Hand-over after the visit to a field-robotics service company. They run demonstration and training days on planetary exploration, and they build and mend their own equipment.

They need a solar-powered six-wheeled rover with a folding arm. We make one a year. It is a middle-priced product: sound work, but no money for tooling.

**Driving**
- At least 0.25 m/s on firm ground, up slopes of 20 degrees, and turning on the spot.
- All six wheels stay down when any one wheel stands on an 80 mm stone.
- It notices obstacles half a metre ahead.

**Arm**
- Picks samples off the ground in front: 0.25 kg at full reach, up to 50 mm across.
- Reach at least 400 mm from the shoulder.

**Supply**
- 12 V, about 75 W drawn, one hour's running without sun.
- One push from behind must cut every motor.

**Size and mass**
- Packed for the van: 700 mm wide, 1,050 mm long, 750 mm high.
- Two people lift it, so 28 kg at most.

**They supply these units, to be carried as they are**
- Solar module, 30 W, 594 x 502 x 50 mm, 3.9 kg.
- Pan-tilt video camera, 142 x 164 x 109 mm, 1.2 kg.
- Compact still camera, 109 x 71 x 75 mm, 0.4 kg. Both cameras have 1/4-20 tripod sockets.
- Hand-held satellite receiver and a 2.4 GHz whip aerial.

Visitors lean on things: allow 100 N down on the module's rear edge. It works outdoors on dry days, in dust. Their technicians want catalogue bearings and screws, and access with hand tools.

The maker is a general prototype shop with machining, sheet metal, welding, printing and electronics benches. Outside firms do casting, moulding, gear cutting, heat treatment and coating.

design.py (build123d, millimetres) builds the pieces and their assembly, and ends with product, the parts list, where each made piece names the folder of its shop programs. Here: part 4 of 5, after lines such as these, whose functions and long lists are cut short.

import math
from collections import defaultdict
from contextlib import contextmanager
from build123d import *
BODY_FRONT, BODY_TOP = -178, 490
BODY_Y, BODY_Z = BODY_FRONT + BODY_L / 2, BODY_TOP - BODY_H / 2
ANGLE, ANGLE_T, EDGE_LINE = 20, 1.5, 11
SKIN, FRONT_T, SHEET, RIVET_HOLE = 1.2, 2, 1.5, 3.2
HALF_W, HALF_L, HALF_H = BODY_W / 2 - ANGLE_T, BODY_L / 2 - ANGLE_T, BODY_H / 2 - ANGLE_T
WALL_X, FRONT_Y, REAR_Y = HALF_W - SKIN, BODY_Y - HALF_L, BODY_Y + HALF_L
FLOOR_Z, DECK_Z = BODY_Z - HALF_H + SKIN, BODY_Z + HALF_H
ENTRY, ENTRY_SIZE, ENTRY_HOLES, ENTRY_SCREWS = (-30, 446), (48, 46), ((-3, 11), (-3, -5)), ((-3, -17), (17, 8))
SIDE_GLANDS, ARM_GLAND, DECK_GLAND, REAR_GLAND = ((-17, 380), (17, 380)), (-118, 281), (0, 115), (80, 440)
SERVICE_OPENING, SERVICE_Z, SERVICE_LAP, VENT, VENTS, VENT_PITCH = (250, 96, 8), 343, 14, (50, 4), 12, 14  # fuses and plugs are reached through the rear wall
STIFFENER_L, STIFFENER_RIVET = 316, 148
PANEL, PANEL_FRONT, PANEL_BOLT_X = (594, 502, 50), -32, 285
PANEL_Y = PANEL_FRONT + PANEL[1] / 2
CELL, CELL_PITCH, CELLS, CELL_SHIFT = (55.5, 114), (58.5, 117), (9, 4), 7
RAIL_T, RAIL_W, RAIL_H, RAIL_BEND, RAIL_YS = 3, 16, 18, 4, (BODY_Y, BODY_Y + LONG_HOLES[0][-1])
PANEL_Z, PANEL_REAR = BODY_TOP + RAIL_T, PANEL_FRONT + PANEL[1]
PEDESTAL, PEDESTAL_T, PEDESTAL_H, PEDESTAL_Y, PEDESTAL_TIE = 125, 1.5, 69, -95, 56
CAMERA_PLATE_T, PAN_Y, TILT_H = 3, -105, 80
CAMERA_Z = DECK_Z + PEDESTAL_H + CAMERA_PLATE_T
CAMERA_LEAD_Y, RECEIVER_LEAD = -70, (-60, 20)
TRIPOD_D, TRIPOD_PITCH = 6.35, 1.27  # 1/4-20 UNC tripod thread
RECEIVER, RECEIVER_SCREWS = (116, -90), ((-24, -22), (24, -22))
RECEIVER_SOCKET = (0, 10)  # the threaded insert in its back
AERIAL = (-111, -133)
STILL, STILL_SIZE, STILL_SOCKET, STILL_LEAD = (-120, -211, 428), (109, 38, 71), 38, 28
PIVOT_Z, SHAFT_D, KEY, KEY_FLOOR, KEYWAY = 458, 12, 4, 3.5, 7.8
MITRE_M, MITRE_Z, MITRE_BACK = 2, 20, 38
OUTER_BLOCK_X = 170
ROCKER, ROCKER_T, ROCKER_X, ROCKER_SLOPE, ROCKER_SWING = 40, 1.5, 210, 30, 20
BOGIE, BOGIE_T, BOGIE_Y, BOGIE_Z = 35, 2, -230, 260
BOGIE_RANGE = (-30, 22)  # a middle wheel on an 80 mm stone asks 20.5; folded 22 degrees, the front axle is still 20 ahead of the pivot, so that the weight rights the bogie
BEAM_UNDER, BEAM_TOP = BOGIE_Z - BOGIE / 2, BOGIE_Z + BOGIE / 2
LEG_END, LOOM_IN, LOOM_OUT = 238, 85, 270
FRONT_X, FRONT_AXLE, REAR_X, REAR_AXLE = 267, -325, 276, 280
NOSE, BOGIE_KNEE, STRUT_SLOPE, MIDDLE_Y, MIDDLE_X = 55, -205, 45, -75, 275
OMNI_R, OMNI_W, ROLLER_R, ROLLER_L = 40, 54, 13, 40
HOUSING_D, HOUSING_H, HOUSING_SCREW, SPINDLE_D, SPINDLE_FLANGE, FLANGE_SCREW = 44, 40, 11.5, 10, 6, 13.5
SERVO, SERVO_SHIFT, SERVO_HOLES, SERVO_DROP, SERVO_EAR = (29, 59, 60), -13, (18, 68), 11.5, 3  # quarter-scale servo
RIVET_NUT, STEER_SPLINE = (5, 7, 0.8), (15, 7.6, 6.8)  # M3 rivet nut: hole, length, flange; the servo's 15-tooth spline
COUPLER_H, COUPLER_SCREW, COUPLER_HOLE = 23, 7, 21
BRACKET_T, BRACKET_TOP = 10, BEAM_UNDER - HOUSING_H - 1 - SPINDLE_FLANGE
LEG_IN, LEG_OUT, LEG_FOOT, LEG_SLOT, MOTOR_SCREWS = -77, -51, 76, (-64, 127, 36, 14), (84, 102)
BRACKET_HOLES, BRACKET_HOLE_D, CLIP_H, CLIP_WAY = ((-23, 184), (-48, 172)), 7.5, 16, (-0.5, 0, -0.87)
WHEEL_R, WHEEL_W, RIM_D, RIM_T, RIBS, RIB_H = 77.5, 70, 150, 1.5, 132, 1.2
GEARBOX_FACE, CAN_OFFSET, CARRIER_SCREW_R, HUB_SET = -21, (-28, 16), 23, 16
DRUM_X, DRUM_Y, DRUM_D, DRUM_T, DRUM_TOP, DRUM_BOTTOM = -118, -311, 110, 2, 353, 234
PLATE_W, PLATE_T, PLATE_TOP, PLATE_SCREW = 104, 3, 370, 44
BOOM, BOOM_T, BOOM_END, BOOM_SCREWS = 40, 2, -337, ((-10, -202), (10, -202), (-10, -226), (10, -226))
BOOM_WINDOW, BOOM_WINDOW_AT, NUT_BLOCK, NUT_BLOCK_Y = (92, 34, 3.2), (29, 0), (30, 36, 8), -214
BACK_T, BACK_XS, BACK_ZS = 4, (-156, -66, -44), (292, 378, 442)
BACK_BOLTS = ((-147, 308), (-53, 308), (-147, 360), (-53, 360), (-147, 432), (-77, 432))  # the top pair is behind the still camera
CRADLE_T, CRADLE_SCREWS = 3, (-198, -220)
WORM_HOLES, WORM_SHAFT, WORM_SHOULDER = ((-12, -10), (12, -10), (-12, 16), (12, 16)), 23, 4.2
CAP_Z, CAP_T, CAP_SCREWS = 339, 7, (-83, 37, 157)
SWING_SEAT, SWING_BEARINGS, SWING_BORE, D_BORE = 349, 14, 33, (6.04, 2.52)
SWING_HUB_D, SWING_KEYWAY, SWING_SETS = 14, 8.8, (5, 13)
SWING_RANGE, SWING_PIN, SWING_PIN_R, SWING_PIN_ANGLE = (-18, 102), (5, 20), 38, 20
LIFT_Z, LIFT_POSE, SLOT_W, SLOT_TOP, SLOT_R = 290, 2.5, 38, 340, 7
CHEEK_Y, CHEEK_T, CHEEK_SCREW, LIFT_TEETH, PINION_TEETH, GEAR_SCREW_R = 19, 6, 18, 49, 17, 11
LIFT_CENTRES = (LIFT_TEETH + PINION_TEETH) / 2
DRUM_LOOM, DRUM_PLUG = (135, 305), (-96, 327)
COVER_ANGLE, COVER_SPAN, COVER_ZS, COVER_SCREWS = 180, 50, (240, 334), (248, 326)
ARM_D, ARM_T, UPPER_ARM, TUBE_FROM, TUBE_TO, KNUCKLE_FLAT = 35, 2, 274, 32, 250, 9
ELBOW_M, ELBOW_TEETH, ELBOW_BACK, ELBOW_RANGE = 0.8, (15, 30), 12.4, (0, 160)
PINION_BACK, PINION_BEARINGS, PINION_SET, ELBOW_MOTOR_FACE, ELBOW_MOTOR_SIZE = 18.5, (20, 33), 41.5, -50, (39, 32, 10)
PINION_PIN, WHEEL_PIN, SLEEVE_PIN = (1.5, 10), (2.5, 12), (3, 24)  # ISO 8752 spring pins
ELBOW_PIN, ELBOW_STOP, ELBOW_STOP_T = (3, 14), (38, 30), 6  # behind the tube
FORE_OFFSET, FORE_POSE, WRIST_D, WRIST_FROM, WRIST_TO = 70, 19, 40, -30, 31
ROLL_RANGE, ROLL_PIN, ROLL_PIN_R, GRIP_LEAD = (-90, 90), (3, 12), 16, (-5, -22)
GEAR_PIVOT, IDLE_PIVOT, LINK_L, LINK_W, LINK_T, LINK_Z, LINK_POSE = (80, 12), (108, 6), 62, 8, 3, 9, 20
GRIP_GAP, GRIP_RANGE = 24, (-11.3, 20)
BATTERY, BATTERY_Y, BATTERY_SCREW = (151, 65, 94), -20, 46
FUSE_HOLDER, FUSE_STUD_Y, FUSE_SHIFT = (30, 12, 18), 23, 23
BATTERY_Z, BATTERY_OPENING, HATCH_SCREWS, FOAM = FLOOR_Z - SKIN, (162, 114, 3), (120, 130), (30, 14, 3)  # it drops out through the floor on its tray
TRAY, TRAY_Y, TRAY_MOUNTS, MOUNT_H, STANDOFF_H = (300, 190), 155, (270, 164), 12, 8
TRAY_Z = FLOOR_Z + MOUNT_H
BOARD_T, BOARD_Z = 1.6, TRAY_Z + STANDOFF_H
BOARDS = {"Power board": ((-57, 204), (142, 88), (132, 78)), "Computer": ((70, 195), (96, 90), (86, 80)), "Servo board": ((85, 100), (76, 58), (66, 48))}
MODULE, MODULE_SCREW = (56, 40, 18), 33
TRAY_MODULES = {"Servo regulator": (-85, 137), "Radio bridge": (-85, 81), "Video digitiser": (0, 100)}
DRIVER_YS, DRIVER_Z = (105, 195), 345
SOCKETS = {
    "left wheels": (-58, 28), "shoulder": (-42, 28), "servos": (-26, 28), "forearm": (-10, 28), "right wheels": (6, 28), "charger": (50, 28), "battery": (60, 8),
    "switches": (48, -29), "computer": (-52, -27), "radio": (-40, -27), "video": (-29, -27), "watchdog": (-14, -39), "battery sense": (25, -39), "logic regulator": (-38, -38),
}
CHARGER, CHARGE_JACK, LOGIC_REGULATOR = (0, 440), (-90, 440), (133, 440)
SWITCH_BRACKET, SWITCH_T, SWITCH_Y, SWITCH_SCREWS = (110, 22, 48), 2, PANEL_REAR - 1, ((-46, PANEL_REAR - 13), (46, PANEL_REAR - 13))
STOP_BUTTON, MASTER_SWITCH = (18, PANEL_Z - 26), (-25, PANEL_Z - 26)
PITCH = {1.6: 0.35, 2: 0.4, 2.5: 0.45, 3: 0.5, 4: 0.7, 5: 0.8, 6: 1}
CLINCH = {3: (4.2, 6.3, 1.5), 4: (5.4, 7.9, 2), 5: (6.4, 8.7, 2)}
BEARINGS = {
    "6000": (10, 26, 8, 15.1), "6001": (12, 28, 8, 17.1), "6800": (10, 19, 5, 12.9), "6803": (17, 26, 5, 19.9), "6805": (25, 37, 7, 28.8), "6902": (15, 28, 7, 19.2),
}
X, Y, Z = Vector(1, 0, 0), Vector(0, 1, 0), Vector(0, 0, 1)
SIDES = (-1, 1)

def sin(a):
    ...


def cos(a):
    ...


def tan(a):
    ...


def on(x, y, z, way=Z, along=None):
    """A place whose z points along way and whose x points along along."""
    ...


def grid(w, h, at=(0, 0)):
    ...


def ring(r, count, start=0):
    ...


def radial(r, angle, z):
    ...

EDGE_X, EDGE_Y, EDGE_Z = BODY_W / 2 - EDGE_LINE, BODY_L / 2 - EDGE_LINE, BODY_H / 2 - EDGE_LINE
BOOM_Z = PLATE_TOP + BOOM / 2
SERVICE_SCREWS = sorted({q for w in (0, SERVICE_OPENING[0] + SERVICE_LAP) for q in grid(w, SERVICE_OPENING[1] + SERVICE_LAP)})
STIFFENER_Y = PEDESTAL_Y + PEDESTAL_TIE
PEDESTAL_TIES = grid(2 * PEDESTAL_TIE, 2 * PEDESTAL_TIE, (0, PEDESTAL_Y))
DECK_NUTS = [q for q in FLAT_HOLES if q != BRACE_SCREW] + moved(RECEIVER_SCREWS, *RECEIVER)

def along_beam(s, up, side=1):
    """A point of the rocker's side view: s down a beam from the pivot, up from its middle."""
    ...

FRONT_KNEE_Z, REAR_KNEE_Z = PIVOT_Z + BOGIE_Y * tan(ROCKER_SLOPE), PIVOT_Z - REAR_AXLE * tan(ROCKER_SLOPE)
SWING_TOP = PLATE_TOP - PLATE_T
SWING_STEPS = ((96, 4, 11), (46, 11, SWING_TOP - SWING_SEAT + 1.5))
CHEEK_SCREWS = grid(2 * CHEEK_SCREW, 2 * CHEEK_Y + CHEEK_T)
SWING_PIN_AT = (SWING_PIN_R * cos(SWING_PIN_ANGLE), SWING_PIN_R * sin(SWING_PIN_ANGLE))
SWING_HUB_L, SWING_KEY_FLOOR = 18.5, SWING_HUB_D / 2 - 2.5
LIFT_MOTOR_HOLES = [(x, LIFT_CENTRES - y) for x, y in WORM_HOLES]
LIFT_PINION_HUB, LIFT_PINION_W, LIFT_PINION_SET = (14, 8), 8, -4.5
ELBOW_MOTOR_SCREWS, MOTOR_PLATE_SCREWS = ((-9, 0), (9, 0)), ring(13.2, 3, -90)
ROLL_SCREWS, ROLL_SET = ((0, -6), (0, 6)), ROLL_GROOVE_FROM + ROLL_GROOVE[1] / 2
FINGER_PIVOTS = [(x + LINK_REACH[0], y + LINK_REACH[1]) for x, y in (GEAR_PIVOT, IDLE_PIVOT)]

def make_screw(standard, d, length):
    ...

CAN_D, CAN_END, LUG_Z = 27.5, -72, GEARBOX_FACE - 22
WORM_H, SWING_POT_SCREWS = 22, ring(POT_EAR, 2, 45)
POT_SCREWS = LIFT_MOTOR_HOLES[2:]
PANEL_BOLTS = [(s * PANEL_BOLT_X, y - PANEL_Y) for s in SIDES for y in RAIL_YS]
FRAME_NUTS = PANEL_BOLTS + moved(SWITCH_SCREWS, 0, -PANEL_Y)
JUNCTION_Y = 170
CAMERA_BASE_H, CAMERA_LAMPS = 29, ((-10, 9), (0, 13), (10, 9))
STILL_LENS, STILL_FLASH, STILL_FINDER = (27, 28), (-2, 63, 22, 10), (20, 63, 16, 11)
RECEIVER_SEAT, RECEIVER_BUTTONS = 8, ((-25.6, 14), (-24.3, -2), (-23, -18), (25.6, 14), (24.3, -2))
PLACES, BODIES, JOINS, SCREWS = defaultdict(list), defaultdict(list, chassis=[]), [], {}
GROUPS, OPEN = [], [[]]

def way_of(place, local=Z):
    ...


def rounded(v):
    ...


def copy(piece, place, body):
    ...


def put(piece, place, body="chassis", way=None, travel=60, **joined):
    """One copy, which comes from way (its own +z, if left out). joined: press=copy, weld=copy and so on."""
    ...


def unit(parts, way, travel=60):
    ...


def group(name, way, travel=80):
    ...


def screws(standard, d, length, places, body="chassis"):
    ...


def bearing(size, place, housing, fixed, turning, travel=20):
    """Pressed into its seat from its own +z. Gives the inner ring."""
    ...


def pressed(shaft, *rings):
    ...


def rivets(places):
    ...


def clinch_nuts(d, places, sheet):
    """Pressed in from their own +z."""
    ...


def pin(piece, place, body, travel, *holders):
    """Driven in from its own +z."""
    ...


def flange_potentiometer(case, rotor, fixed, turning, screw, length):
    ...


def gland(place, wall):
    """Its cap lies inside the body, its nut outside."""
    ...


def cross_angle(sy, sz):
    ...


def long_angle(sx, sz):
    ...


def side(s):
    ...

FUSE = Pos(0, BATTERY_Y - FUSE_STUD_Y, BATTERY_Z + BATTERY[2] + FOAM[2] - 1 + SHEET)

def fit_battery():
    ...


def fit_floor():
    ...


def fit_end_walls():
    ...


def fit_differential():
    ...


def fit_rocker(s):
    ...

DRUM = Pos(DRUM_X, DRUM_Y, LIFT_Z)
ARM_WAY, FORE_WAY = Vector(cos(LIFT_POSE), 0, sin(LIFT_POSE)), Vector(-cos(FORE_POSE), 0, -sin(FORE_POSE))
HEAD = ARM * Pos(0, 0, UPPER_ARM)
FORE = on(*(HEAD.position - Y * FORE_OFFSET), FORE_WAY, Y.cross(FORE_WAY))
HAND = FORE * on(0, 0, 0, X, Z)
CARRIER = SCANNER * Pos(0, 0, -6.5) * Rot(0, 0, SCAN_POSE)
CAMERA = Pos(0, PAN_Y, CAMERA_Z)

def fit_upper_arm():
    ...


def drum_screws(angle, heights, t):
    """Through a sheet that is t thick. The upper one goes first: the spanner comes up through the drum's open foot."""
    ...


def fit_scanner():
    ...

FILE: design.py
def fit_arm():
    with group("boom", -Y, 40):
        plate = put("Back plate", on(DRUM_X, FRONT_Y, BOOM_Z, -Y, X))
        boom = put("Boom", on(DRUM_X, DRUM_Y, BOOM_Z, X, Y), way=-Y, weld=plate)  # TIG
        put("Camera riser", Pos(DRUM_X, sum(CRADLE_SCREWS) / 2, PLATE_TOP + BOOM), weld=boom)
        put("Nut block", Pos(DRUM_X, NUT_BLOCK_Y, PLATE_TOP + BOOM_T), way=-Y, travel=150, glue=boom)  # held until its screws are in
        put("Boom plug", on(DRUM_X, BOOM_END, BOOM_Z, -Y, X), travel=20, press=boom)
    screws("ISO4017", 5, 10, [on(x, FRONT_Y - BACK_T, z, -Y) for x, z in BACK_BOLTS])
    pitch, cap = 360 / PINION_TEETH, Pos(DRUM_X, DRUM_Y, CAP_Z)
    phase = 170 + (100 + (90 - LIFT_POSE) * LIFT_TEETH / PINION_TEETH + pitch / 2) % pitch
    rear, front = DRUM * on(0, CHEEK_Y, 0, -Y, X), DRUM * on(0, -CHEEK_Y, 0, Y, -X)
    motor, pinion = DRUM * on(0, CHEEK_Y + CHEEK_T, LIFT_CENTRES, Y, X), DRUM * on(0, KNUCKLE_FLAT - 0.5, LIFT_CENTRES, Y, (cos(phase), 0, sin(phase)))
    with group("arm", -Z, 60):
        put("Cheek", rear, "drum")
        unit([("Worm motor", motor, "drum"), ("Worm motor shaft", pinion * on(0, 0, CHEEK_Y + CHEEK_T - KNUCKLE_FLAT + 0.5, -Z, X), "lift pinion")], Y, 40)
        screws("ISO10642", 3, 12, [rear * Pos(x, y, 0) for x, y in LIFT_MOTOR_HOLES], "drum")
        put("Lift pinion", pinion, "lift pinion", -Y, 30)
        screws("ISO4026", 3, 4, [pinion * radial(6.5, 0, LIFT_PINION_SET)], "lift pinion")
        fit_upper_arm()
        with group("front cheek", -Y, 30):
            put("Cheek", front, "drum")
            back = DRUM * on(0, -CHEEK_Y - CHEEK_T, 0, -Y, X)
            unit([("Lift potentiometer", back, "drum"), ("Potentiometer rotor", DRUM * on(0, -CHEEK_Y - CHEEK_T, 0, -Y, -ARM_WAY), "upper arm")], -Y, 20)
            screws("ISO10642", 3, 12, [front * Pos(x, y, 0) for x, y in POT_SCREWS], "drum")
        spigot = put("Drum cap", cap, "drum")
        pin("Swing stop pin", cap * Pos(*SWING_PIN_AT, 0), "drum", 25, spigot)
        screws("ISO4762", 3, 14, [cap * Pos(x, y, CAP_T) for x, y in CHEEK_SCREWS], "drum")
        drum = put("Drum", DRUM, "drum", travel=140)
        screws("ISO10642", 3, 8, [cap * radial(DRUM_D / 2, a, CAP_T / 2) for a in CAP_SCREWS], "drum")
        put("Drum cover", DRUM * Rot(0, 0, COVER_ANGLE - COVER_SPAN / 2), "drum", -X)
        drum_screws(COVER_ANGLE, COVER_SCREWS, SHEET)
        put("Drum grommet", DRUM * radial(DRUM_D / 2 - DRUM_T - 1, DRUM_LOOM[0], DRUM_LOOM[1] - LIFT_Z), "drum", travel=10)
        put("Sensor socket", DRUM * radial(DRUM_D / 2, DRUM_PLUG[0], DRUM_PLUG[1] - LIFT_Z), "drum", travel=20, snap=drum)
        fit_scanner()
        with group("swing bearings", Z, 40):
            housing = put("Swing housing", Pos(DRUM_X, DRUM_Y, SWING_TOP))
            pressed(spigot, *[bearing("6805", Pos(DRUM_X, DRUM_Y, SWING_SEAT + z), housing, "chassis", "drum", 25) for z in (0, SWING_BEARINGS / 2)])
        put("Circlip", Pos(DRUM_X, DRUM_Y, SWING_SEAT + SWING_BEARINGS + 0.05), "drum", travel=10)
        top = Pos(DRUM_X, DRUM_Y, PLATE_TOP)
        with group("swing motor", Z, 40):
            put("Shoulder plate", top)
            _, output = unit([("Swing motor", top, "chassis"), ("Swing motor shaft", top * on(0, 0, 0, -Z, X), "drum")], Z, 40)
            screws("ISO10642", 3, 8, [top * on(x, y, -PLATE_T, -Z) for x, y in WORM_HOLES])
            flange_potentiometer(top * Pos(0, 0, WORM_H) * Rot(0, 0, 45), top * Pos(0, 0, WORM_H), "chassis", "drum", "ISO7380", 6)
            hub = top * Pos(0, 0, -WORM_SHAFT)
            put("Swing hub", hub, "drum", -Z, 25, glue=output)  # retaining compound, beside the set screws on the flat
            screws("ISO4026", 4, 4, [hub * radial(6.5, 0, z) for z in SWING_SETS], "drum")
            put("Key 16", hub * radial(SWING_KEY_FLOOR, 180, SWING_HUB_L / 2), "drum", travel=12)
        screws("ISO7380", 4, 8, [top * Pos(x, y, 0) for x, y in grid(2 * PLATE_SCREW, 2 * PLATE_SCREW)])
    screws("ISO4762", 4, 25, [on(DRUM_X + x, y, SWING_TOP - SWING_STEPS[0][2], -Z) for x, y in BOOM_SCREWS])


def fit_deck():
    with group("deck", Z, 40):
        deck = put("Deck", Pos(0, BODY_Y, DECK_Z - SKIN))
        clinch_nuts(3, [on(x, y, DECK_Z - SKIN, -Z) for x, y in DECK_NUTS], deck)
        gland(on(*DECK_GLAND, DECK_Z - SKIN, -Z), SKIN)
        put("Deck stiffener", on(0, STIFFENER_Y + EDGE_LINE, DECK_Z - SKIN, -Z, X))
        rivets([Pos(s * STIFFENER_RIVET, STIFFENER_Y, DECK_Z) for s in SIDES])
        unit([("Pedestal post", Pos(x, y, DECK_Z), "chassis") for x, y in PEDESTAL_TIES], Z, 10)
        screws("ISO7380", 4, 10, [on(x, y, DECK_Z - SKIN - ANGLE_T * (y == STIFFENER_Y), -Z) for x, y in PEDESTAL_TIES])
        with group("pedestal", Z, 80):
            half = put("Pedestal half", Pos(0, PEDESTAL_Y, DECK_Z))
            put("Pedestal half", Pos(0, PEDESTAL_Y, DECK_Z) * Rot(0, 0, 180), way=-Y, weld=half)  # TIG
        put("Small grommet", on(PEDESTAL / 2 - PEDESTAL_T, RECEIVER_LEAD[0], DECK_Z + RECEIVER_LEAD[1], X), travel=10)
        put("Camera plate", CAMERA * Pos(0, 0, -CAMERA_PLATE_T))
        screws("ISO10642", 4, 10, [Pos(x, y, CAMERA_Z) for x, y in PEDESTAL_TIES])
        head = CAMERA * Pos(0, 0, TILT_H)
        unit([("Camera base", CAMERA, "chassis"), ("Camera yoke", CAMERA, "camera yoke"), ("Camera head", head, "camera head"), ("Camera lens", head * on(0, -59, 2, -Y), "camera head")], Z)
        put("Tripod screw", CAMERA * on(0, 0, -CAMERA_PLATE_T, -Z), travel=15)
        unit([(piece, Pos(*AERIAL, DECK_Z), "chassis") for piece in ("Aerial base", "Aerial whip")], Z, 20)
        put("Thin nut M6", on(*AERIAL, DECK_Z - SKIN, -Z), travel=15)
        receiver = Pos(*RECEIVER, DECK_Z)
        put("Receiver mount", receiver)
        screws("ISO7045", 3, 6, [receiver * Pos(x, y, 3) for x, y in RECEIVER_SCREWS])
        unit([(piece, receiver, "chassis") for piece in ("Receiver case", "Receiver band", "Receiver screen")], Z)
        screws("ISO7380", 3, 14, [receiver * on(*RECEIVER_SOCKET, -SKIN, -Z)])
    cross_angle(-1, 1)
    cross_angle(1, 1)
    for s in SIDES:
        long_angle(s, 1)


def fit_still_camera():
    still = Pos(*STILL)
    put("Camera cradle", still)
    screws("ISO10642", 3, 10, [Pos(DRUM_X, y, STILL[2]) for y in CRADLE_SCREWS])
    face = lambda x, z, out=0: still * on(x, -STILL_SIZE[1] / 2 - out, z, -Y, X)
    parts = [("Still camera", still), ("Still camera grip", still * Pos(0, -STILL_SIZE[1] / 2, 1)), ("Still camera barrel", face(*STILL_LENS, 8)), ("Still camera lens", face(*STILL_LENS, 29))]
    parts += [("Still camera flash", face(*STILL_FLASH[:2], -2)), ("Still camera finder", face(*STILL_FINDER[:2], -2))]
    unit([(*part, "chassis") for part in parts], Z, 80)
    put("Tripod screw", still * on(STILL_SOCKET, 0, -CRADLE_T, -Z), travel=15)


def fit_solar_module():
    for y in RAIL_YS:
        put("Panel rail", Pos(0, y, BODY_TOP))
    screws("ISO7045", 3, 8, [Pos(s * EDGE_X, y, PANEL_Z) for s in SIDES for y in RAIL_YS])
    panel = Pos(0, PANEL_Y, PANEL_Z)
    names = [copy("Solar frame", panel, "chassis"), copy("Solar laminate", panel, "chassis"), copy("Solar cells", panel * Pos(CELL_SHIFT, 0, PANEL[2] - 2), "chassis")]
    OPEN[-1].append({"put": names, "path": [[0, 30, 0], [0, 0, 80]]})
    screws("ISO7380", 5, 10, [on(x, y + PANEL_Y, BODY_TOP, -Z) for x, y in PANEL_BOLTS])
    with group("switches", -Z, 30):
        bracket = put("Switch bracket", Pos(0, SWITCH_Y, PANEL_Z))
        put("Stop button", on(STOP_BUTTON[0], SWITCH_Y, STOP_BUTTON[1], Y, X))
        put("Stop contacts", on(STOP_BUTTON[0], SWITCH_Y - SWITCH_T, STOP_BUTTON[1], -Y, X))
        put("Master switch", on(MASTER_SWITCH[0], SWITCH_Y, MASTER_SWITCH[1], Y, X), snap=bracket)
    screws("ISO7380", 5, 10, [on(x, y, PANEL_Z - SWITCH_T, -Z) for x, y in SWITCH_SCREWS])


def fit_service_cover():
    cover = on(0, REAR_Y, SERVICE_Z, Y, X)
    put("Service cover", cover, travel=20)
    screws("ISO7045", 3, 6, [cover * Pos(x, y, SKIN) for x, y in SERVICE_SCREWS])


def fit_rover():
    fit_floor()
    fit_end_walls()
    fit_differential()
    fit_arm()
    fit_deck()
    for s in SIDES:
        fit_rocker(s)
    fit_still_camera()
    fit_solar_module()
    fit_battery()
    fit_service_cover()


def copies(piece, shape):
    return [shape.moved(place) for place in PLACES[piece]]


def standard_screws(piece):
    return copies(piece, make_screw(*SCREWS[piece]))


# ======== The product ========
def point(place, x=0, y=0, z=0):
    return rounded((place * Pos(x, y, z)).position)


def hinge(name, fixed, moves, at, axis, span=None, **more):
    return {"name": name, "type": "hinge", "on": fixed, "moves": moves, "at": rounded(at), "axis": rounded(axis), **({"range": span} if span else {}), **more}


def thread(d, place, depth, pitch=None, male=False):
    return {"male": male, "d": d, "pitch": pitch or PITCH[d], "from": point(place), "to": point(place, z=-depth)}


def bought(name, finish, grams, material=None, threads=()):
    return {"bought": name, "finish": finish, "grams": grams, **({"material": material} if material else {}), **({"threads": list(threads)} if threads else {})}


BARE, STEEL, BLACK = "aluminium", "steel", "black plastic"
MADE = {
    ("aluminium 5052-H32", BARE): "Floor, Deck, Front wall, Rear wall, Side wall, Entry plate, Panel rail, Pedestal half, Camera plate, Battery tray, Battery clamp, Electronics tray, Differential shelf, Rocker strap, Fork, "
    "Wheel disc, Wheel ring, Shoulder plate, Drum cover, Wrist plate, Link bridge, Palm, Near finger, Far finger, Scanner bracket, Camera cradle, Wall brace, Service cover, Switch bracket",
    ("aluminium 6063-T6", BARE): "Cross angle, Long angle, Upright angle, Deck stiffener, Tool socket",
    ("aluminium 6061-T6", BARE): "Bearing block, Rocker spacer, Rocker hub, Pedestal post, Front beam, Front leg, Quadrant, Stop pin, Nut block, Rear beam, Rear leg, Rear arm, Servo seat, Bogie beam, Bogie strut, Bogie post, Steering housing, Bearing spacer, "
    "Corner bracket, Wheel carrier, Wheel hub, Rim, Back plate, Boom, Swing housing, Drum cap, Drum, Cheek, Root knuckle, Arm tube, Conduit, Elbow head, Wrist sleeve, Wrist hub, Drive link, Follower link, Idle link, Camera riser, "
    "Shelf doubler, Motor plate, Elbow stop",
    ("aluminium 7075-T6", BARE): "Spindle",
    ("alloy steel 42CrMo4", "blackened steel"): "Half shaft, Idler shaft, Pinion shaft",
    ("stainless steel 303", "stainless steel"): "Pivot sleeve, Lift shaft, Elbow shaft, Swing hub",
    ("steel C45", STEEL): "Lift gear, Lift pinion",
    ("phosphor bronze", "bronze"): "Bogie bush, Elbow bush",
    ("brass C360", "brass"): "Link post, Link bush",
    ("PA6", "#e4dfc4 plastic"): "Bogie spacer",
    ("acrylic", "#b4b39c plastic"): "Target tile",
    ("PA12", BLACK): "Sensor carrier",
    ("rubber", "black rubber"): "Finger pad",
    ("FR4", "green"): "Power board",
}
STANDARD = {
    **{f"Clinch nut M{d}": f"CLINCH M{d}" for d in CLINCH}, "Stud": "STUD M3x8", "Gland": "GLAND M16", "Lock nut M3": "ISO10511 M3",
    "Standoff": "STANDOFF M3x8", "Thin nut M6": "ISO4035 M6x0.75", "Thin nut M8": "ISO4035 M8x1", "Lock nut M8": "ISO7040 M8", "Lock nut M10": "ISO7040 M10",
    "Washer M3": "ISO7089 M3", "Nut M10": "ISO4032 M10", "Charge jack": "JACK 5.5x2.1", "Master switch": "SWITCH rocker",
    **{f"{joint} stop pin": f"ISO2338 {d}x{length}" for joint, (d, length) in (("Swing", SWING_PIN), ("Wrist", ROLL_PIN))},
    **{f"Bearing {size} {which}": f"BEARING {size}" for size in BEARINGS for which in ("outer", "inner")},
}
SOLAR = "solar module 30 W, 17 V, 594 x 502 x 50, framed, with junction box, 3.9 kg"
VIDEO = "pan-tilt video camera 12 V 11 W with stepper drives, 142 x 164 x 109"
COMPACT = "compact still camera 4 MP 6.5 V, 109 x 71 x 75"
GPS = "hand-held satellite receiver 3 V with serial lead"
WHEEL_MOTOR = "gear motor 12 V 16 W, 385 can, offset shaft, 200:1, 40 rpm, 2.5 N m"
WORM_MOTOR = "self-locking worm gear motor 12 V 6 W, 600:1, 8 rpm, 2.5 N m, with encoder"
SWING_MOTOR, FLANGE_POT = WORM_MOTOR + " and a second shaft end", "hollow-shaft potentiometer 10k with two ears, 340 degrees"
ELBOW_MOTOR = "planetary gear motor 22 mm 12 V 4 W, 690:1, 10 rpm, 1 N m, with encoder"
WRIST_MOTOR = "planetary gear motor 16 mm 12 V 1.5 W, 370:1, 15 rpm, 0.3 N m, with encoder"
BIG_SERVO, STANDARD_SERVO, MINI_SERVO = "quarter-scale servo 6 V 2.4 N m, metal gears, 15-tooth spline", "standard servo 6 V 2 N m, metal gears, 25-tooth spline", "mini servo 6 V 0.3 N m"
OMNI, WHIP, POT, STOP = "double omni wheel 80 x 54 with axle sleeve", "ground-plane whip aerial 2.4 GHz with bulkhead stud", "hollow-shaft potentiometer 10k", "emergency stop button 22 mm, 1 NC 10 A"
BOUGHT = {
    "Solar frame": bought(SOLAR, BARE, 950, threads=[thread(5, on(x, y, 0, -Z), 9) for x, y in FRAME_NUTS]),
    "Solar laminate": bought(SOLAR, "#4f86bd plastic", 2800),
    "Solar cells": bought(SOLAR, "#2c2f72 plastic", 150),
    "Camera base": bought(VIDEO, "#232426 plastic", 600, threads=[thread(TRIPOD_D, on(0, 0, 0, -Z), 7, TRIPOD_PITCH)]),
    "Camera yoke": bought(VIDEO, "#232426 plastic", 200),
    "Camera head": bought(VIDEO, "#2e3032 plastic", 397),
    "Camera lens": bought(VIDEO, "#1c1830 plastic", 3),
    "Still camera": bought(COMPACT, "#b9bcc2 paint", 290, threads=[thread(TRIPOD_D, on(STILL_SOCKET, 0, 0, -Z), 7, TRIPOD_PITCH)]),
    "Still camera grip": bought(COMPACT, "#5b5f68 plastic", 50),
    "Still camera barrel": bought(COMPACT, "#2b2c2e plastic", 45),
    "Still camera lens": bought(COMPACT, "#15151c plastic", 8),
    "Still camera flash": bought(COMPACT, "#dfe3da plastic", 2),
    "Still camera finder": bought(COMPACT, "#1a1a20 plastic", 2),
    "Receiver mount": bought("screw-down mount for a hand-held receiver", BLACK, 20),
    "Receiver case": bought(GPS, "#e9ab16 plastic", 135, threads=[thread(3, on(*RECEIVER_SOCKET, RECEIVER_SEAT, -Z), 6)]),
    "Receiver band": bought(GPS, BLACK, 5),
    "Receiver screen": bought(GPS, "#6f747a plastic", 8),
    "Aerial base": bought(WHIP, "nickel", 50, threads=[thread(6, Pos(), 8, 0.75, True)]),
    "Aerial whip": bought(WHIP, BLACK, 8),
    "Tripod screw": bought("tripod screw 1/4-20 x 8.5", STEEL, 4, threads=[thread(TRIPOD_D, Pos(), 8.5, TRIPOD_PITCH, True)]),
    "Tie screw": bought("long machine screw M3 x 70, pan head", "stainless steel", 4, threads=[thread(3, Pos(), WHEEL_W, male=True)]),
    "Wheel motor": bought(WHEEL_MOTOR, "zinc steel", 240, threads=[*(thread(5, on(0, z - WHEEL_R, LEG_OUT, -Z), 12) for z in MOTOR_SCREWS), *(thread(3, Pos(x, y, GEARBOX_FACE), 7) for x, y in ring(CARRIER_SCREW_R, 3))]),
    "Wheel motor shaft": bought(WHEEL_MOTOR, STEEL, 30),
    "Worm motor": bought(WORM_MOTOR, "zinc steel", 155, threads=[thread(3, on(x, y, 0, -Z), 8) for x, y in WORM_HOLES]),
    "Worm motor shaft": bought(WORM_MOTOR, STEEL, 12),
    "Swing motor": bought(SWING_MOTOR, "zinc steel", 155, threads=[*(thread(3, on(x, y, 0, -Z), 8) for x, y in WORM_HOLES), *(thread(3, Pos(x, y, WORM_H), 6) for x, y in SWING_POT_SCREWS)]),
    "Swing motor shaft": bought(SWING_MOTOR, STEEL, 14),
    "Elbow motor": bought(ELBOW_MOTOR, STEEL, 125, threads=[thread(2, on(x, y, 0, -Z), 4) for x, y in ELBOW_MOTOR_SCREWS]),
    "Elbow motor shaft": bought(ELBOW_MOTOR, STEEL, 2.5),
    "Wrist motor": bought(WRIST_MOTOR, STEEL, 38, threads=[thread(2, on(x, y, 0, -Z), 4) for x, y in ROLL_SCREWS]),
    "Wrist motor shaft": bought(WRIST_MOTOR, STEEL, 1.1),
    "Steering servo": bought(BIG_SERVO, BLACK, 148),
    "Steering servo shaft": bought(BIG_SERVO, STEEL, 4),
    "Grip servo": bought(STANDARD_SERVO, BLACK, 60),
    "Grip servo shaft": bought(STANDARD_SERVO, "brass", 1.5, threads=[thread(3, Pos(0, 0, 3.9), 7)]),
    "Servo horn": bought("round aluminium servo horn 20, 25-tooth spline", BARE, 2),
    "Coupler": bought("servo-to-shaft coupler, 15-tooth spline to bore 10, aluminium", BARE, 14, threads=[thread(4, radial(10, -90, COUPLER_SCREW), 5)]),
    "Scanner servo": bought(MINI_SERVO, BLACK, 16),
    "Scanner servo shaft": bought(MINI_SERVO, "white plastic", 1, threads=[thread(2, Pos(0, 0, 3.5), 7)]),
    "Lift potentiometer": bought(POT, "blue plastic", 10, threads=[thread(3, on(x, y, 0, -Z), 9) for x, y in POT_SCREWS]),
    "Potentiometer rotor": bought(POT, BLACK, 1),
    "Flange potentiometer": bought(FLANGE_POT, "blue plastic", 5),
    "Flange potentiometer rotor": bought(FLANGE_POT, BLACK, 1),
    "Range sensor": bought("infrared range sensor 10 to 80 cm, 5 V", BLACK, 4),
    "Sensor socket": bought("keyed panel socket, 8 ways in two rows, snap-in", "#e9e7dc plastic", 2, "PA6"),
    "Mitre gear": bought("mitre gear m2, 20 teeth, bore 12 with keyway, hardened", STEEL, 110, threads=[thread(4, radial(12, 90, 30), 6)]),
    "Elbow wheel": bought("bevel gear m0.8, 30 teeth, bore 8, pin hole 2.5, teeth hardened", STEEL, 11),
    "Elbow pinion": bought("bevel pinion m0.8, 15 teeth, bore 5, pin hole 1.5, teeth hardened", STEEL, 4),
    **{f"{name} pin": bought(f"spring pin ISO 8752 {d} x {length}", "blackened steel", round(d * d * length / 250, 1), "spring steel") for name, (d, length) in (("Pinion", PINION_PIN), ("Wheel", WHEEL_PIN), ("Sleeve", SLEEVE_PIN))},
    "Elbow stop pin": bought(f"hardened dowel pin ISO 8734 {ELBOW_PIN[0]} x {ELBOW_PIN[1]}", STEEL, 0.8, "bearing steel 100Cr6"),
    "Omni axle": bought(OMNI, STEEL, 25),
    "Omni frame": bought(OMNI, BLACK, 70),
    "Omni roller": bought(OMNI, "#9a9a96 plastic", 16),
    "Tread": bought("fine-ribbed rubber belting 70 x 2.5, spliced", "#2d2f31 rubber", 75, "rubber"),
    "Battery": bought("LiFePO4 battery 12.8 V 10 Ah 25 A, with protection board (short circuit, under-voltage) and thermistor", "#303236 plastic", 1200),
    "Fuse holder": bought("in-line blade fuse holder with cap and mounting tab, fuse 25 A", BLACK, 15),
    "Computer": bought("single-board computer 96 x 90, 12 V 8 W", "green plastic", 150),
    "Servo board": bought("servo and sensor board, 16 pulse outputs, 8 analogue and 4 encoder inputs, 5 V", "green plastic", 35),
    "Servo regulator": bought("step-down regulator 12 V to 6 V 15 A", "black paint", 70),
    "Logic regulator": bought("buck-boost regulator 9 to 18 V in, 12 V 3 A out, common ground", "black paint", 45),
    "Radio bridge": bought("wireless network bridge 2.4 GHz 12 V 2 W, for commands and video", "#8c9096 paint", 55),
    "Video digitiser": bought("video digitiser with serial port, 12 V 2 W", "#8c9096 paint", 50),
    "Charge controller": bought("solar charge controller 12 V 4 A for LiFePO4, with reverse-current block", "black paint", 75),
    "Motor driver": bought("dual motor driver 12 V 2 x 5 A with current limit", "#b3261e paint", 55),
    "Stop button": bought(STOP, "red plastic", 25, threads=[thread(22, Pos(), 12, 1.5, True)]),
    "Stop contacts": bought(STOP, BLACK, 25, threads=[thread(22, on(0, 0, 0, -Z), 12, 1.5)]),
    "Tray mount": bought("rubber mount 12 x 12, M4 both ends", "black rubber", 5, threads=[thread(4, place, 5.2) for place in (on(0, 0, 0, -Z), Pos(0, 0, MOUNT_H))]),
    "Rocker buffer": bought("stop pin 15 x 35, rubber on a steel core, M5", "black rubber", 18, threads=[thread(5, on(0, 0, 0, -Z), 12)]),
    "Buffer washer": bought("repair washer 5.3 x 30 x 1.5", "zinc steel", 8),
    "Rivet nut": bought("blind rivet nut M3", "zinc steel", 0.7, threads=[thread(3, Pos(0, 0, RIVET_NUT[2]), RIVET_NUT[1])]),
    "Rivet": {"bought": f"RIVET 3x{ANGLE_T + SKIN:g}", "finish": BARE},
    "Long rivet": {"bought": f"RIVET 3x{ANGLE_T + FRONT_T:g}", "finish": BARE},
    "Gland nut": bought("lock nut M16 x 1.5 for a cable gland", BLACK, 1, "PA6", [thread(16, on(0, 0, 0, -Z), 4, 1.5)]),
    "Loom clip": bought("push-mount cable tie with stand-off, for a 7.5 mm hole", "white plastic", 1, "PA6"),
    "Foam pad": bought("self-adhesive foam pad 30 x 14 x 3", "black rubber", 0.2, "foam"),
    "Grommet": bought("grommet for a 12 mm hole in 1.5 mm", "black rubber", 1, "rubber"),
    "Beam grommet": bought("grommet for a 20 mm hole in 1.5 mm", "black rubber", 0.9, "rubber"),
    "Drum grommet": bought("grommet for a 16 mm hole in 3 mm", "black rubber", 0.8, "rubber"),
    "Front grommet": bought("grommet for a 16 mm hole in 2 mm", "black rubber", 1, "rubber"),
    "Small grommet": bought("grommet for an 8 mm hole in 1.5 mm", "black rubber", 0.3, "rubber"),
    "Conduit bush": bought("end bush for tube 16 x 1.5", BLACK, 0.3, "TPE"),
    "Bogie plug": bought("square tube plug 35 x 2", BLACK, 5, "LDPE"),
    "Boom plug": bought("square tube plug 40 x 2", BLACK, 6, "LDPE"),
    "Elbow plug": bought("round tube plug 35 x 3", "#b9bcc2 plastic", 2, "TPE"),
    "Sleeve plug": bought("round tube plug 40 x 2 with cable hole", BLACK, 2, "TPE"),
    "Key 16": bought("parallel key DIN 6885 A 4 x 4 x 16", STEEL, 2),
    "Key 25": bought("parallel key DIN 6885 A 4 x 4 x 25", STEEL, 3),
    "Circlip": {**bought("circlip DIN 471 25 x 1.2", "blackened steel", 2, "spring steel"), "flexible": True},
    "Hub washer": bought("heavy washer DIN 7349 10.5 x 25 x 4", "blackened steel", 12),
    "Large washer M10": bought("large washer ISO 7093 M10", "zinc steel", 12),
}
CORNERS = [f"{side(s)} {end}" for s in SIDES for end in ("front", "rear")]


def first(body, piece):
    return next(name for name in BODIES[body] if name.rpartition("-")[0] == piece)


def suspension():
    """Rough ground works the rockers and bogies; they swing only when wheels leave the level floor."""
    joints, stops = [hinge("idler", "chassis", "idler", (0, MITRE_BACK, PIVOT_Z), Y)], []
    for k, s in enumerate(SIDES):
        rocker, bogie = f"{side(s)} rocker", f"{side(s)} bogie"
        joints += [
            hinge(rocker, "chassis", rocker, (s * OUTER_BLOCK_X, 0, PIVOT_Z), X, [-ROCKER_SWING, ROCKER_SWING], holds_by="load"),
            hinge(bogie, rocker, bogie, (s * FRONT_X, BOGIE_Y, BOGIE_Z), X, list(BOGIE_RANGE), holds_by="load"),
            hinge(f"{side(s)} middle wheel", bogie, f"{side(s)} middle wheel", (s * MIDDLE_X, MIDDLE_Y, OMNI_R), X),
        ]
        stops += [{"joint": rocker, "at": way * ROCKER_SWING, "between": [first(rocker, beam), f"Rocker buffer-{2 * k + n}"]} for way, beam, n in ((1, "Front beam", 1), (-1, "Rear beam", 2))]
        stops += [{"joint": bogie, "at": at, "between": [first(bogie, "Stop pin"), first(rocker, "Quadrant")]} for at in BOGIE_RANGE]
        for end, link, x, y in (("front", bogie, FRONT_X, FRONT_AXLE), ("rear", rocker, REAR_X, REAR_AXLE)):
            name = f"{side(s)} {end}"
            joints += [hinge(f"{name} steering", link, f"{name} bracket", (s * x, y, BEAM_UNDER - HOUSING_H / 2), Z, [-60, 60]), hinge(f"{name} wheel", f"{name} bracket", f"{name} wheel", (s * x, y, WHEEL_R), X)]
    return joints, stops


def arm_joints():
    up, z = way_of(HAND), LINK_Z + LINK_T / 2
    joints = [
        hinge("shoulder swing", "chassis", "drum", (DRUM_X, DRUM_Y, SWING_SEAT + SWING_BEARINGS / 2), -Z, list(SWING_RANGE)),
        hinge("shoulder lift", "drum", "upper arm", DRUM.position, -Y, [-80, 10]),
        hinge("lift pinion", "drum", "lift pinion", point(DRUM, 0, CHEEK_Y, LIFT_CENTRES), -Y),
        hinge("elbow", "upper arm", "forearm", HEAD.position, -Y, list(ELBOW_RANGE)),
        hinge("elbow pinion", "upper arm", "elbow pinion", point(HEAD, z=-PINION_BEARINGS[1]), ARM_WAY),
        hinge("wrist roll", "forearm", "hand", point(FORE, z=WRIST_TO), FORE_WAY, list(ROLL_RANGE)),
        hinge("scanner", "drum", "scanner", CARRIER.position, Z, [-3, 87]),
        hinge("camera pan", "chassis", "camera yoke", point(CAMERA, z=CAMERA_BASE_H), Z, [-100, 100]),
        hinge("camera tilt", "camera yoke", "camera head", point(CAMERA, z=TILT_H), X, [-25, 25]),
    ]
    for s, name in ((1, "near"), (-1, "far")):
        joints += [
            hinge("grip" if s > 0 else "far link", "hand", f"{name} link", point(HAND, GEAR_PIVOT[0], s * GEAR_PIVOT[1], z), up, list(GRIP_RANGE) if s > 0 else None),
            hinge(f"{name} idle link", "hand", f"{name} idle link", point(HAND, IDLE_PIVOT[0], s * IDLE_PIVOT[1], z), up),
            hinge(f"{name} finger", f"{name} link", f"{name} finger", point(HAND, FINGER_PIVOTS[0][0], s * FINGER_PIVOTS[0][1], z), up),
        ]
    return joints


def arm_stops():
    ends = (("shoulder swing", SWING_RANGE, "Swing stop pin", "Swing housing"), ("elbow", ELBOW_RANGE, "Elbow stop pin", "Elbow stop"), ("wrist roll", ROLL_RANGE, "Wrist hub", "Wrist stop pin"))
    return [{"joint": joint, "at": at, "between": [f"{moving}-1", f"{fixed}-1"]} for joint, span, moving, fixed in ends for at in span]


def drive(joint, fixed, moving, case, rated, peak, speed, output=None):
    return {"joint": joint, "by": [first(fixed, case), first(moving, output or case + " shaft")], "rated": rated, "peak": peak, "speed": speed}


def drives():
    links = {name: name.replace("front", "bogie").replace("rear", "rocker") for name in CORNERS}
    return [
        *(drive(f"{name} wheel", f"{name} bracket", f"{name} wheel", "Wheel motor", 2.5, 4, 240) for name in CORNERS),
        *(drive(f"{name} steering", links[name], f"{name} bracket", "Steering servo", 1.2, 2.4, 60) for name in CORNERS),
        drive("shoulder swing", "chassis", "drum", "Swing motor", 2.5, 3.5, 20),
        drive("shoulder lift", "drum", "lift pinion", "Worm motor", 7, 9.5, 15),
        drive("elbow", "upper arm", "elbow pinion", "Elbow motor", 1.9, 2.5, 30),
        drive("wrist roll", "forearm", "hand", "Wrist motor", 0.3, 0.5, 90),
        drive("grip", "hand", "near link", "Grip servo", 1, 2, 30),
        drive("scanner", "drum", "scanner", "Scanner servo", 0.15, 0.3, 200),
        drive("camera pan", "chassis", "camera yoke", "Camera base", 0.15, 0.25, 80, "Camera yoke"),
        drive("camera tilt", "camera yoke", "camera head", "Camera yoke", 0.15, 0.25, 50, "Camera head"),
    ]

# ======== Cables ========
# Supply rails
#   Battery, 12.8 V 10 Ah (128 Wh: 1.4 hours at the 7.2 A drawn on the level), insulated push-on terminals. Its own protection cuts it off before it is flat.
#     A 25 A fuse sits beside its plus terminal, ahead of the 2.5 mm2 lead to the power board (XT60).
#     The solar module (17 V, 1.8 A) and the charge jack top it up through the charge controller and fuse F1 5 A (XT30).
#   Logic, 10 to 14.6 V, fuse F2 4 A, through the master switch: relay coil, watchdog and logic regulator (JST VH, 3 ways: 12 V out, ground, battery in).
#     Regulated 12 V 2.2 A, back through the power board: computer (behind a diode), radio bridge and, through the second contact of relay K1, video digitiser and video camera (JST VH, 2 ways).
#   Drives, 12 V, about 5 A on the level and 19 A with every drive at its limit, through the first contact of relay K1 (two changeover contacts, 30 A), with a fuse for each branch (MSTB, 0.75 mm2):
#     left wheels, right wheels and servo regulator 7.5 A each, shoulder driver 3 A, forearm driver 2 A.
#     The stop button (Mini-Fit, with the master switch) and the watchdog's transistor lie in series with the coil, so that either one cuts every motor and servo.
#     The watchdog is a monostable on the power board: it lets the relay go 0.2 s after the computer's last pulse (JST XH).
#     The dropped relay puts 1 ohm across the drive rail, which brakes the wheel motors through the drivers' diodes. Worms and high ratios hold the arm.
#   Servos, 6 V 8 A, from the servo regulator through the servo board.
#   Sensors, 5 V 0.5 A, from the computer through the servo board: encoders, potentiometers, range sensors; 3 V for the receiver. The still camera has its own cells.
# Drivers and inputs (currents are the drivers' limits)
#   Wheel motors (3 A each): the front driver on each side wall, by the front and rear looms inside the rocker beams.
#   Swing and lift motors (1 A each): the rear left driver, by the boom lead and the arm loom. Elbow motor (0.33 A) and wrist motor (0.2 A): the rear right driver, by the arm loom.
#   Steering servos: servo board, by the same looms, which their orange leads leave at the corners. Grip and scanner servos: servo board, by the arm loom.
#   Encoders, the potentiometers of swing, lift and elbow, and the range sensors: the servo board's inputs, by the boom lead and the arm loom.
#     The potentiometers give those three angles at power-up; the wrist finds its zero by running gently against its stop.
#   Scanner socket, 8 ways: 6 V, its ground and the servo's pulse; 5 V, its ground and the three sensors' outputs.
#   Battery voltage: a divider on the power board, to an input of the servo board (JST PH).
#   Video camera: power board, and video digitiser for its signal and commands. Digitiser, still camera, receiver and radio bridge: computer. Aerial: radio bridge.
# A loom of several cores is one cable here, and a branch begins where it leaves the sleeve; the plugs at their ends are not drawn
SLEEVED, ORANGE, RED, BLUE, GREEN, GREY, PALE = "black rubber", "#e2621b plastic", "#d0281e plastic", "#2f74b8 plastic", "#2c5a4c plastic", "grey plastic", "#d9d6c8 plastic"


def laid(body, r, *corners, frame=Pos()):
    """A run that is tied to one body: straight from corner to corner, with bends of radius r."""
    p = [(frame * Pos(q)).position for q in corners]
    ways = [(b - a).normalized() for a, b in zip(p, p[1:])]
    room = [(b - a).length / (1 if k in (0, len(ways) - 1) else 2) for k, (a, b) in enumerate(zip(p, p[1:]))]
    stops = [(p[0], ways[0])]
    for k, (a, b) in enumerate(zip(ways, ways[1:]), 1):
        reach = min(r * tan(a.get_angle(b) / 2), room[k - 1], room[k])
        stops += [(p[k] - a * reach, a), (p[k] + b * reach, b)]
    stops.append((p[-1], ways[-1]))
    return [[body, rounded(q), rounded(way)] for k, (q, way) in enumerate(stops) if k == 0 or (q - stops[k - 1][0]).length > 0.5]


def passes(body, at, way, frame=Pos()):
    return [[body, point(frame, *at), rounded(way_of(frame, Vector(way).normalized()))]]


def cable(d, finish, through):
    return {"d": d, "finish": finish, "through": through}


def inboard(d, finish, *corners):
    return cable(d, finish, laid("chassis", 3.2 * d, *corners))


def above(q, z):
    return q[0], q[1], z


def socket(name):
    (x, y), (u, v) = BOARDS["Power board"][0], SOCKETS[name]
    return x + u, y + v, BOARD_Z + BOARD_T + (6 if name in ("watchdog", "battery sense") else 11)


def header(board, u, v):
    x, y = BOARDS[board][0]
    return x + u, y + v, BOARD_Z + BOARD_T + 9


def driver_terminal(s, row, u):
    return s * (WALL_X - 7), DRIVER_YS[row] + u, DRIVER_Z + MODULE[1] / 2


def module_terminal(name, u):
    """The last two corners of a lead to a module on the tray."""
    x, y = TRAY_MODULES[name]
    return (x + u, y - MODULE[1] / 2 - 11, TRAY_Z + SHEET + 7), (x + u, y - MODULE[1] / 2 + 2, TRAY_Z + SHEET + 7)


def rear_terminal(at, u):
    return at[0] + u, REAR_Y - SKIN - 7, at[1] - MODULE[1] / 2


def arch(d, finish, a, b, z):
    return inboard(d, finish, a, above(a, z), above(b, z), b)


def to_module(d, finish, a, name, u, z):
    bend, end = module_terminal(name, u)
    return inboard(d, finish, a, above(a, z), above(bend, z), bend, end)


def body_wiring():
    plus, minus = ((-62, BATTERY_Y + s * 20, BATTERY_Z + BATTERY[2] + 6) for s in SIDES)
    (x, y, z), switches = socket("battery"), socket("switches")
    fuse_in, fuse_out = (point(FUSE, s * FUSE_HOLDER[0] / 2 - FUSE_SHIFT, 0, FUSE_HOLDER[2] - 3) for s in SIDES)
    level, (u, v), fork = fuse_in[2], REAR_GLAND, (0, SWITCH_Y - 90, STOP_BUTTON[1])
    leads = [
        inboard(3.5, RED, plus, above(plus, level), fuse_in),
        inboard(3.5, RED, fuse_out, (20, *fuse_out[1:]), (x, y - 3.6, level), (x, y - 3.6, z)),
        arch(3.5, SLEEVED, minus, (x, y + 3.6, z), 375),
        inboard(5, SLEEVED, switches, above(switches, 390), (u, REAR_Y - 70, v), (u, REAR_Y + 45, v), (0, fork[1] - 25, fork[2]), fork),
    ]
    for (u, v), depth, half in ((MASTER_SWITCH, 17, 3.5), (STOP_BUTTON, SWITCH_T + 42, 8)):
        leads += [inboard(2, finish, fork, (0, fork[1] + 8, v), (u + s * half, SWITCH_Y - depth - 12, v), (u + s * half, SWITCH_Y - depth, v)) for s, finish in zip(SIDES, (RED, SLEEVED))]
    board, jack, panel, (u, v) = rear_terminal(CHARGER, -5), rear_terminal(CHARGER, -15), rear_terminal(CHARGER, 5), CHARGE_JACK
    junction, regulator = PANEL_Z + 30, rear_terminal(LOGIC_REGULATOR, -15)
    leads += [
        inboard(4, GREY, socket("charger"), above(socket("charger"), 360), above(board, 395), board),
        inboard(3, GREY, (u, REAR_Y - 13, v), (u, REAR_Y - 30, v), (u, REAR_Y - 30, 400), above(jack, 400), jack),
        inboard(5, SLEEVED, (0, JUNCTION_Y, junction), (*DECK_GLAND, junction), (*DECK_GLAND, 420), above(panel, 385), panel),
        inboard(4, RED, socket("logic regulator"), above(socket("logic regulator"), 300), (-110, 160, 340), above(regulator, 385), regulator),
        arch(2.5, GREY, socket("battery sense"), header("Servo board", -22, 22), 298),
        arch(3, RED, socket("computer"), header("Computer", -32, -10), 315),
        arch(2.5, GREY, socket("watchdog"), header("Computer", -32, 10), 305),
        to_module(5, RED, socket("servos"), "Servo regulator", 15, 325),
        to_module(3, RED, socket("radio"), "Radio bridge", 15, 312),
        to_module(3, RED, socket("video"), "Video digitiser", -15, 305),
        to_module(4, RED, header("Servo board", -30, 0), "Servo regulator", 5, 332),
        to_module(3, GREY, header("Computer", -25, -36), "Radio bridge", 5, 320),
        to_module(3, GREY, header("Computer", -18, -36), "Video digitiser", -5, 312),
        arch(3, GREY, header("Computer", 20, -36), header("Servo board", 20, 22), 305),
    ]
    for s, row, name in ((-1, 0, "left wheels"), (1, 0, "right wheels"), (-1, 1, "shoulder"), (1, 1, "forearm")):
        leads += [arch(5, RED, socket(name), driver_terminal(s, row, 15), 388 + 6 * row), arch(3, GREY, header("Servo board", 10 * s + 4 * row - 5, 22), driver_terminal(s, row, 5), 378 + 4 * row)]
    return leads


def deck_leads():
    video, aerial = module_terminal("Video digitiser", 5), module_terminal("Radio bridge", -15)
    still, receiver, entry = header("Computer", -10, -36), header("Computer", 5, -36), (ENTRY[0] + ENTRY_HOLES[0][0], ENTRY[1] + ENTRY_HOLES[0][1])
    (y, z), flank_x, plug = RECEIVER_LEAD, STILL[0] + STILL_SIZE[0] / 2, (STILL[1], STILL[2] + STILL_LEAD)
    return [
        inboard(5, SLEEVED, (0, CAMERA_LEAD_Y, CAMERA_Z), (0, CAMERA_LEAD_Y, 395), (video[0][0], 55, 395), (video[0][0], 55, video[0][2]), video[1]),
        inboard(3, RED, socket("video"), above(socket("video"), 400), (-6, CAMERA_LEAD_Y, 400), (-6, CAMERA_LEAD_Y, CAMERA_Z)),
        inboard(3, SLEEVED, (*AERIAL, DECK_Z - 8), (*AERIAL, 400), above(aerial[0], 340), *aerial),
        inboard(3, SLEEVED, (RECEIVER[0] - 24, y, DECK_Z + z), (20, y, DECK_Z + z), (20, y - 10, 400), above(receiver, 400), receiver),
        inboard(3, PALE, (flank_x, *plug), (flank_x + 14, *plug), (entry[0], FRONT_Y - 15, entry[1]), (entry[0], FRONT_Y + 50, entry[1]), (entry[0], -60, 398), above(still, 398), still),
    ]


def along_rocker(s, end, along, up=0, out=0):
    y, z = along_beam(along, up, end)
    return s * (ROCKER_X + out), y, PIVOT_Z + z


# Slack between each front leg and its corner, left (-1) and right: places and directions of the loom before and after the servo's lead leaves it, and of that lead.
# The left loom passes under the sweep of the range scanner, which swings with the drum.
FRONT_LOOPS = {
    -1: (
        [((-195, -251, 208), (0.8, -1, -0.3)), ((-192, -286, 218), (-0.75, -1, 0.6)), ((-229, -314, 230), (-0.55, -1, 0.4))],
        [((-239, -353, 210), (0.2, -0.15, -1))],
        [((-240, -358, 242), (-0.1, -1, 0.4)), ((-243, -381, 280), (-0.2, -0.1, 1))],
    ),
    1: (
        [((207, -266, 210), (0, -1, 0)), ((209, -296, 244), (0.1, -0.4, 1)), ((222, -328, 268), (0.6, -1, 0))],
        [((240, -355, 235), (0.1, 0, -1)), ((237, -326, 204), (-0.1, 1, -0.15))],
        [((240, -363, 244), (0, -1, 0)), ((222, -380, 284), (0, 0, 1))],
    ),
}
# Slack between each rear beam and its corner, left and right, for the whole steering range: the loom's bends, with x outwards
REAR_LOOPS = {
    -1: [(246, 250, 298), (246, 250, 276), (230, 205, 250), (230, 205, 216), (233, 228, 208)],
    1: [(246, 250, 298), (246, 252, 272), (246, 325, 268), (246, 325, 222)],
}


def corner_cables(s):
    """Each loom leaves by the farther gland and sags under the pivot, so that it has slack for the rocker's swing."""
    rocker, bogie, cables = f"{side(s)} rocker", f"{side(s)} bogie", []
    flip = lambda *points: [(s * x, y, z) for x, y, z in points]
    for end, name, x, y in ((-1, "front", FRONT_X, FRONT_AXLE), (1, "rear", REAR_X, REAR_AXLE)):
        bracket, corner = f"{side(s)} {name} bracket", Pos(s * x, y, 0) * Rot(0, 0, 90 - 90 * s)
        (u, z), case = SIDE_GLANDS[end < 0], y + SERVO_SHIFT - SERVO[1] / 2
        start = (s * (112 - 10 * end), 60, z)
        power, pulse = driver_terminal(s, 0, -10 + 5 * end), header("Servo board", 15 * s + 4 * end, -22)
        cables += [inboard(5, GREY, power, above(power, 402), (start[0], 90, 402), start), inboard(3, ORANGE, pulse, above(pulse, 335), (start[0], 85, z), start)]
        loom = laid("chassis", 22, start, (start[0], u, z), (s * (HALF_W + 7), u, z)) + passes("chassis", (s * (ROCKER_X + 4 + 4 * end), 14 * end, z - 20), (0, end, 0))
        mouth = [along_rocker(s, end, LOOM_IN - 6, -ROCKER / 2 - 6), along_rocker(s, end, LOOM_IN + ROCKER / 2)]
        if end < 0:
            loom += laid(rocker, 22, *mouth, *flip((ROCKER_X - 2, BOGIE_Y - 13, FRONT_KNEE_Z - 7), (ROCKER_X - 2, BOGIE_Y - 13, LEG_END - 4)))
            before, after, lead = ([stop for at, way in stops for stop in passes(bogie, at, way)] for stops in FRONT_LOOPS[s])
            loom += [[rocker, *before[0][1:]], *before[1:]]
            lead += laid(bogie, 10, *flip((252, case - 14, 308), (x - 2, case - 14, 318), (x - 2, case, 318)))
        else:
            loom += laid(rocker, 22, *mouth, along_rocker(s, end, LOOM_OUT - 14), along_rocker(s, end, LOOM_OUT + 4, 0, ROCKER / 2 + 6))
            after = laid(rocker, 22, *flip(*REAR_LOOPS[s]))
            lead = laid(rocker, 10, *flip((252, case - 6, 322), (x - 6, case - 22, 318), (x + 4, case - 12, 318), (x + 4, case, 318)))
        (u, z), way = BRACKET_HOLES[1], Vector(CLIP_WAY)
        clip = Vector(u, BRACKET_T / 2 + CLIP_H, z)
        cables += [cable(7, SLEEVED, loom), cable(7, SLEEVED, loom[-1:] + after + laid(bracket, 22, clip - way * 3, clip + way * 5, frame=corner)), cable(3, ORANGE, loom[-1:] + lead)]
        for k, sleeve, finish in ((1, RED, SLEEVED), (-1, BLUE, GREEN)):  # insulated crimp joints take the loom's cores to the motor's thin leads
            (u, z), tab = LEG_SLOT[:2], (CAN_END - 6, CAN_OFFSET[0], WHEEL_R + CAN_OFFSET[1] + 10 * k)
            joint = (u - 2 * k, 16, z + 14 * k + 3)
            cables.append(cable(6, sleeve, laid(bracket, 20, clip + way * 5, (-57 - 4 * k, 17, 156), joint, frame=corner)))
            cables.append(cable(2.5, finish, laid(bracket, 8, joint, (u, 15, z + 9 * k - 6), (u, -15, z + 9 * k), (tab[0] - 6, -20 + 3 * k, z + 9 * k - 6), (tab[0] - 6, tab[1], tab[2] + 8), tab, frame=corner)))
    return cables


# Slack of the arm loom: a droop behind the drum for the swing, and a hanging loop inside it, which feeds the lift and, sliding in the conduit, the elbow.
SWING_LOOP = [((-116, -214, 254), (0, -0.3, -1)), ((-141, -226, 226), (-1, -0.2, 0)), ((-168, -230, 260), (-0.15, 0, 1)), ((-172, -254, 300), (0.25, -0.9, 0.45))]
# The grip servo's lead passes a grommet in the wrist plate, plug and all, and hangs behind the sleeve in a free loop that feeds the roll.
ROLL_LOOP = [((-8, 41, 24), (0.5, 0.2, 1)), ((-9, 36, 44), (-0.5, -0.6, 0.5)), ((-22, 22, 39), (-0.3, -1, -0.4))]
# Slack for the scanner's sweep: the top range sensor's lead bows out beside the carrier, and those of the two lower ones hang behind it.
SCAN_LOOP = [((-23, -22, 26), (-0.9, -1, -0.3)), ((-34, -26, 13), (0, 0, -1)), ((-23, -26, 2), (1, 0.1, 0)), ((-9, -23, 3), (1, -0.1, -0.25))]
SCAN_DROOPS = ([((-18, -20, 8), (-0.3, 0.15, -1)), ((-10, -6, -16), (1, -0.5, -0.75))], [((-20, -22, 8), (-0.7, 0, -1)), ((-14, -4, -26), (1, -0.25, -0.7))])
LIFT_LOOP = [((-37, 20, -18), (0, 0, -1)), ((-38, -2, -40), (0, -1, 0)), ((-37, -24, -16), (0, 0, 1)), ((-32, -17, 16), (0.35, 0.35, 1)), ((-8, -8, 31), (1, 0.1, 0))]
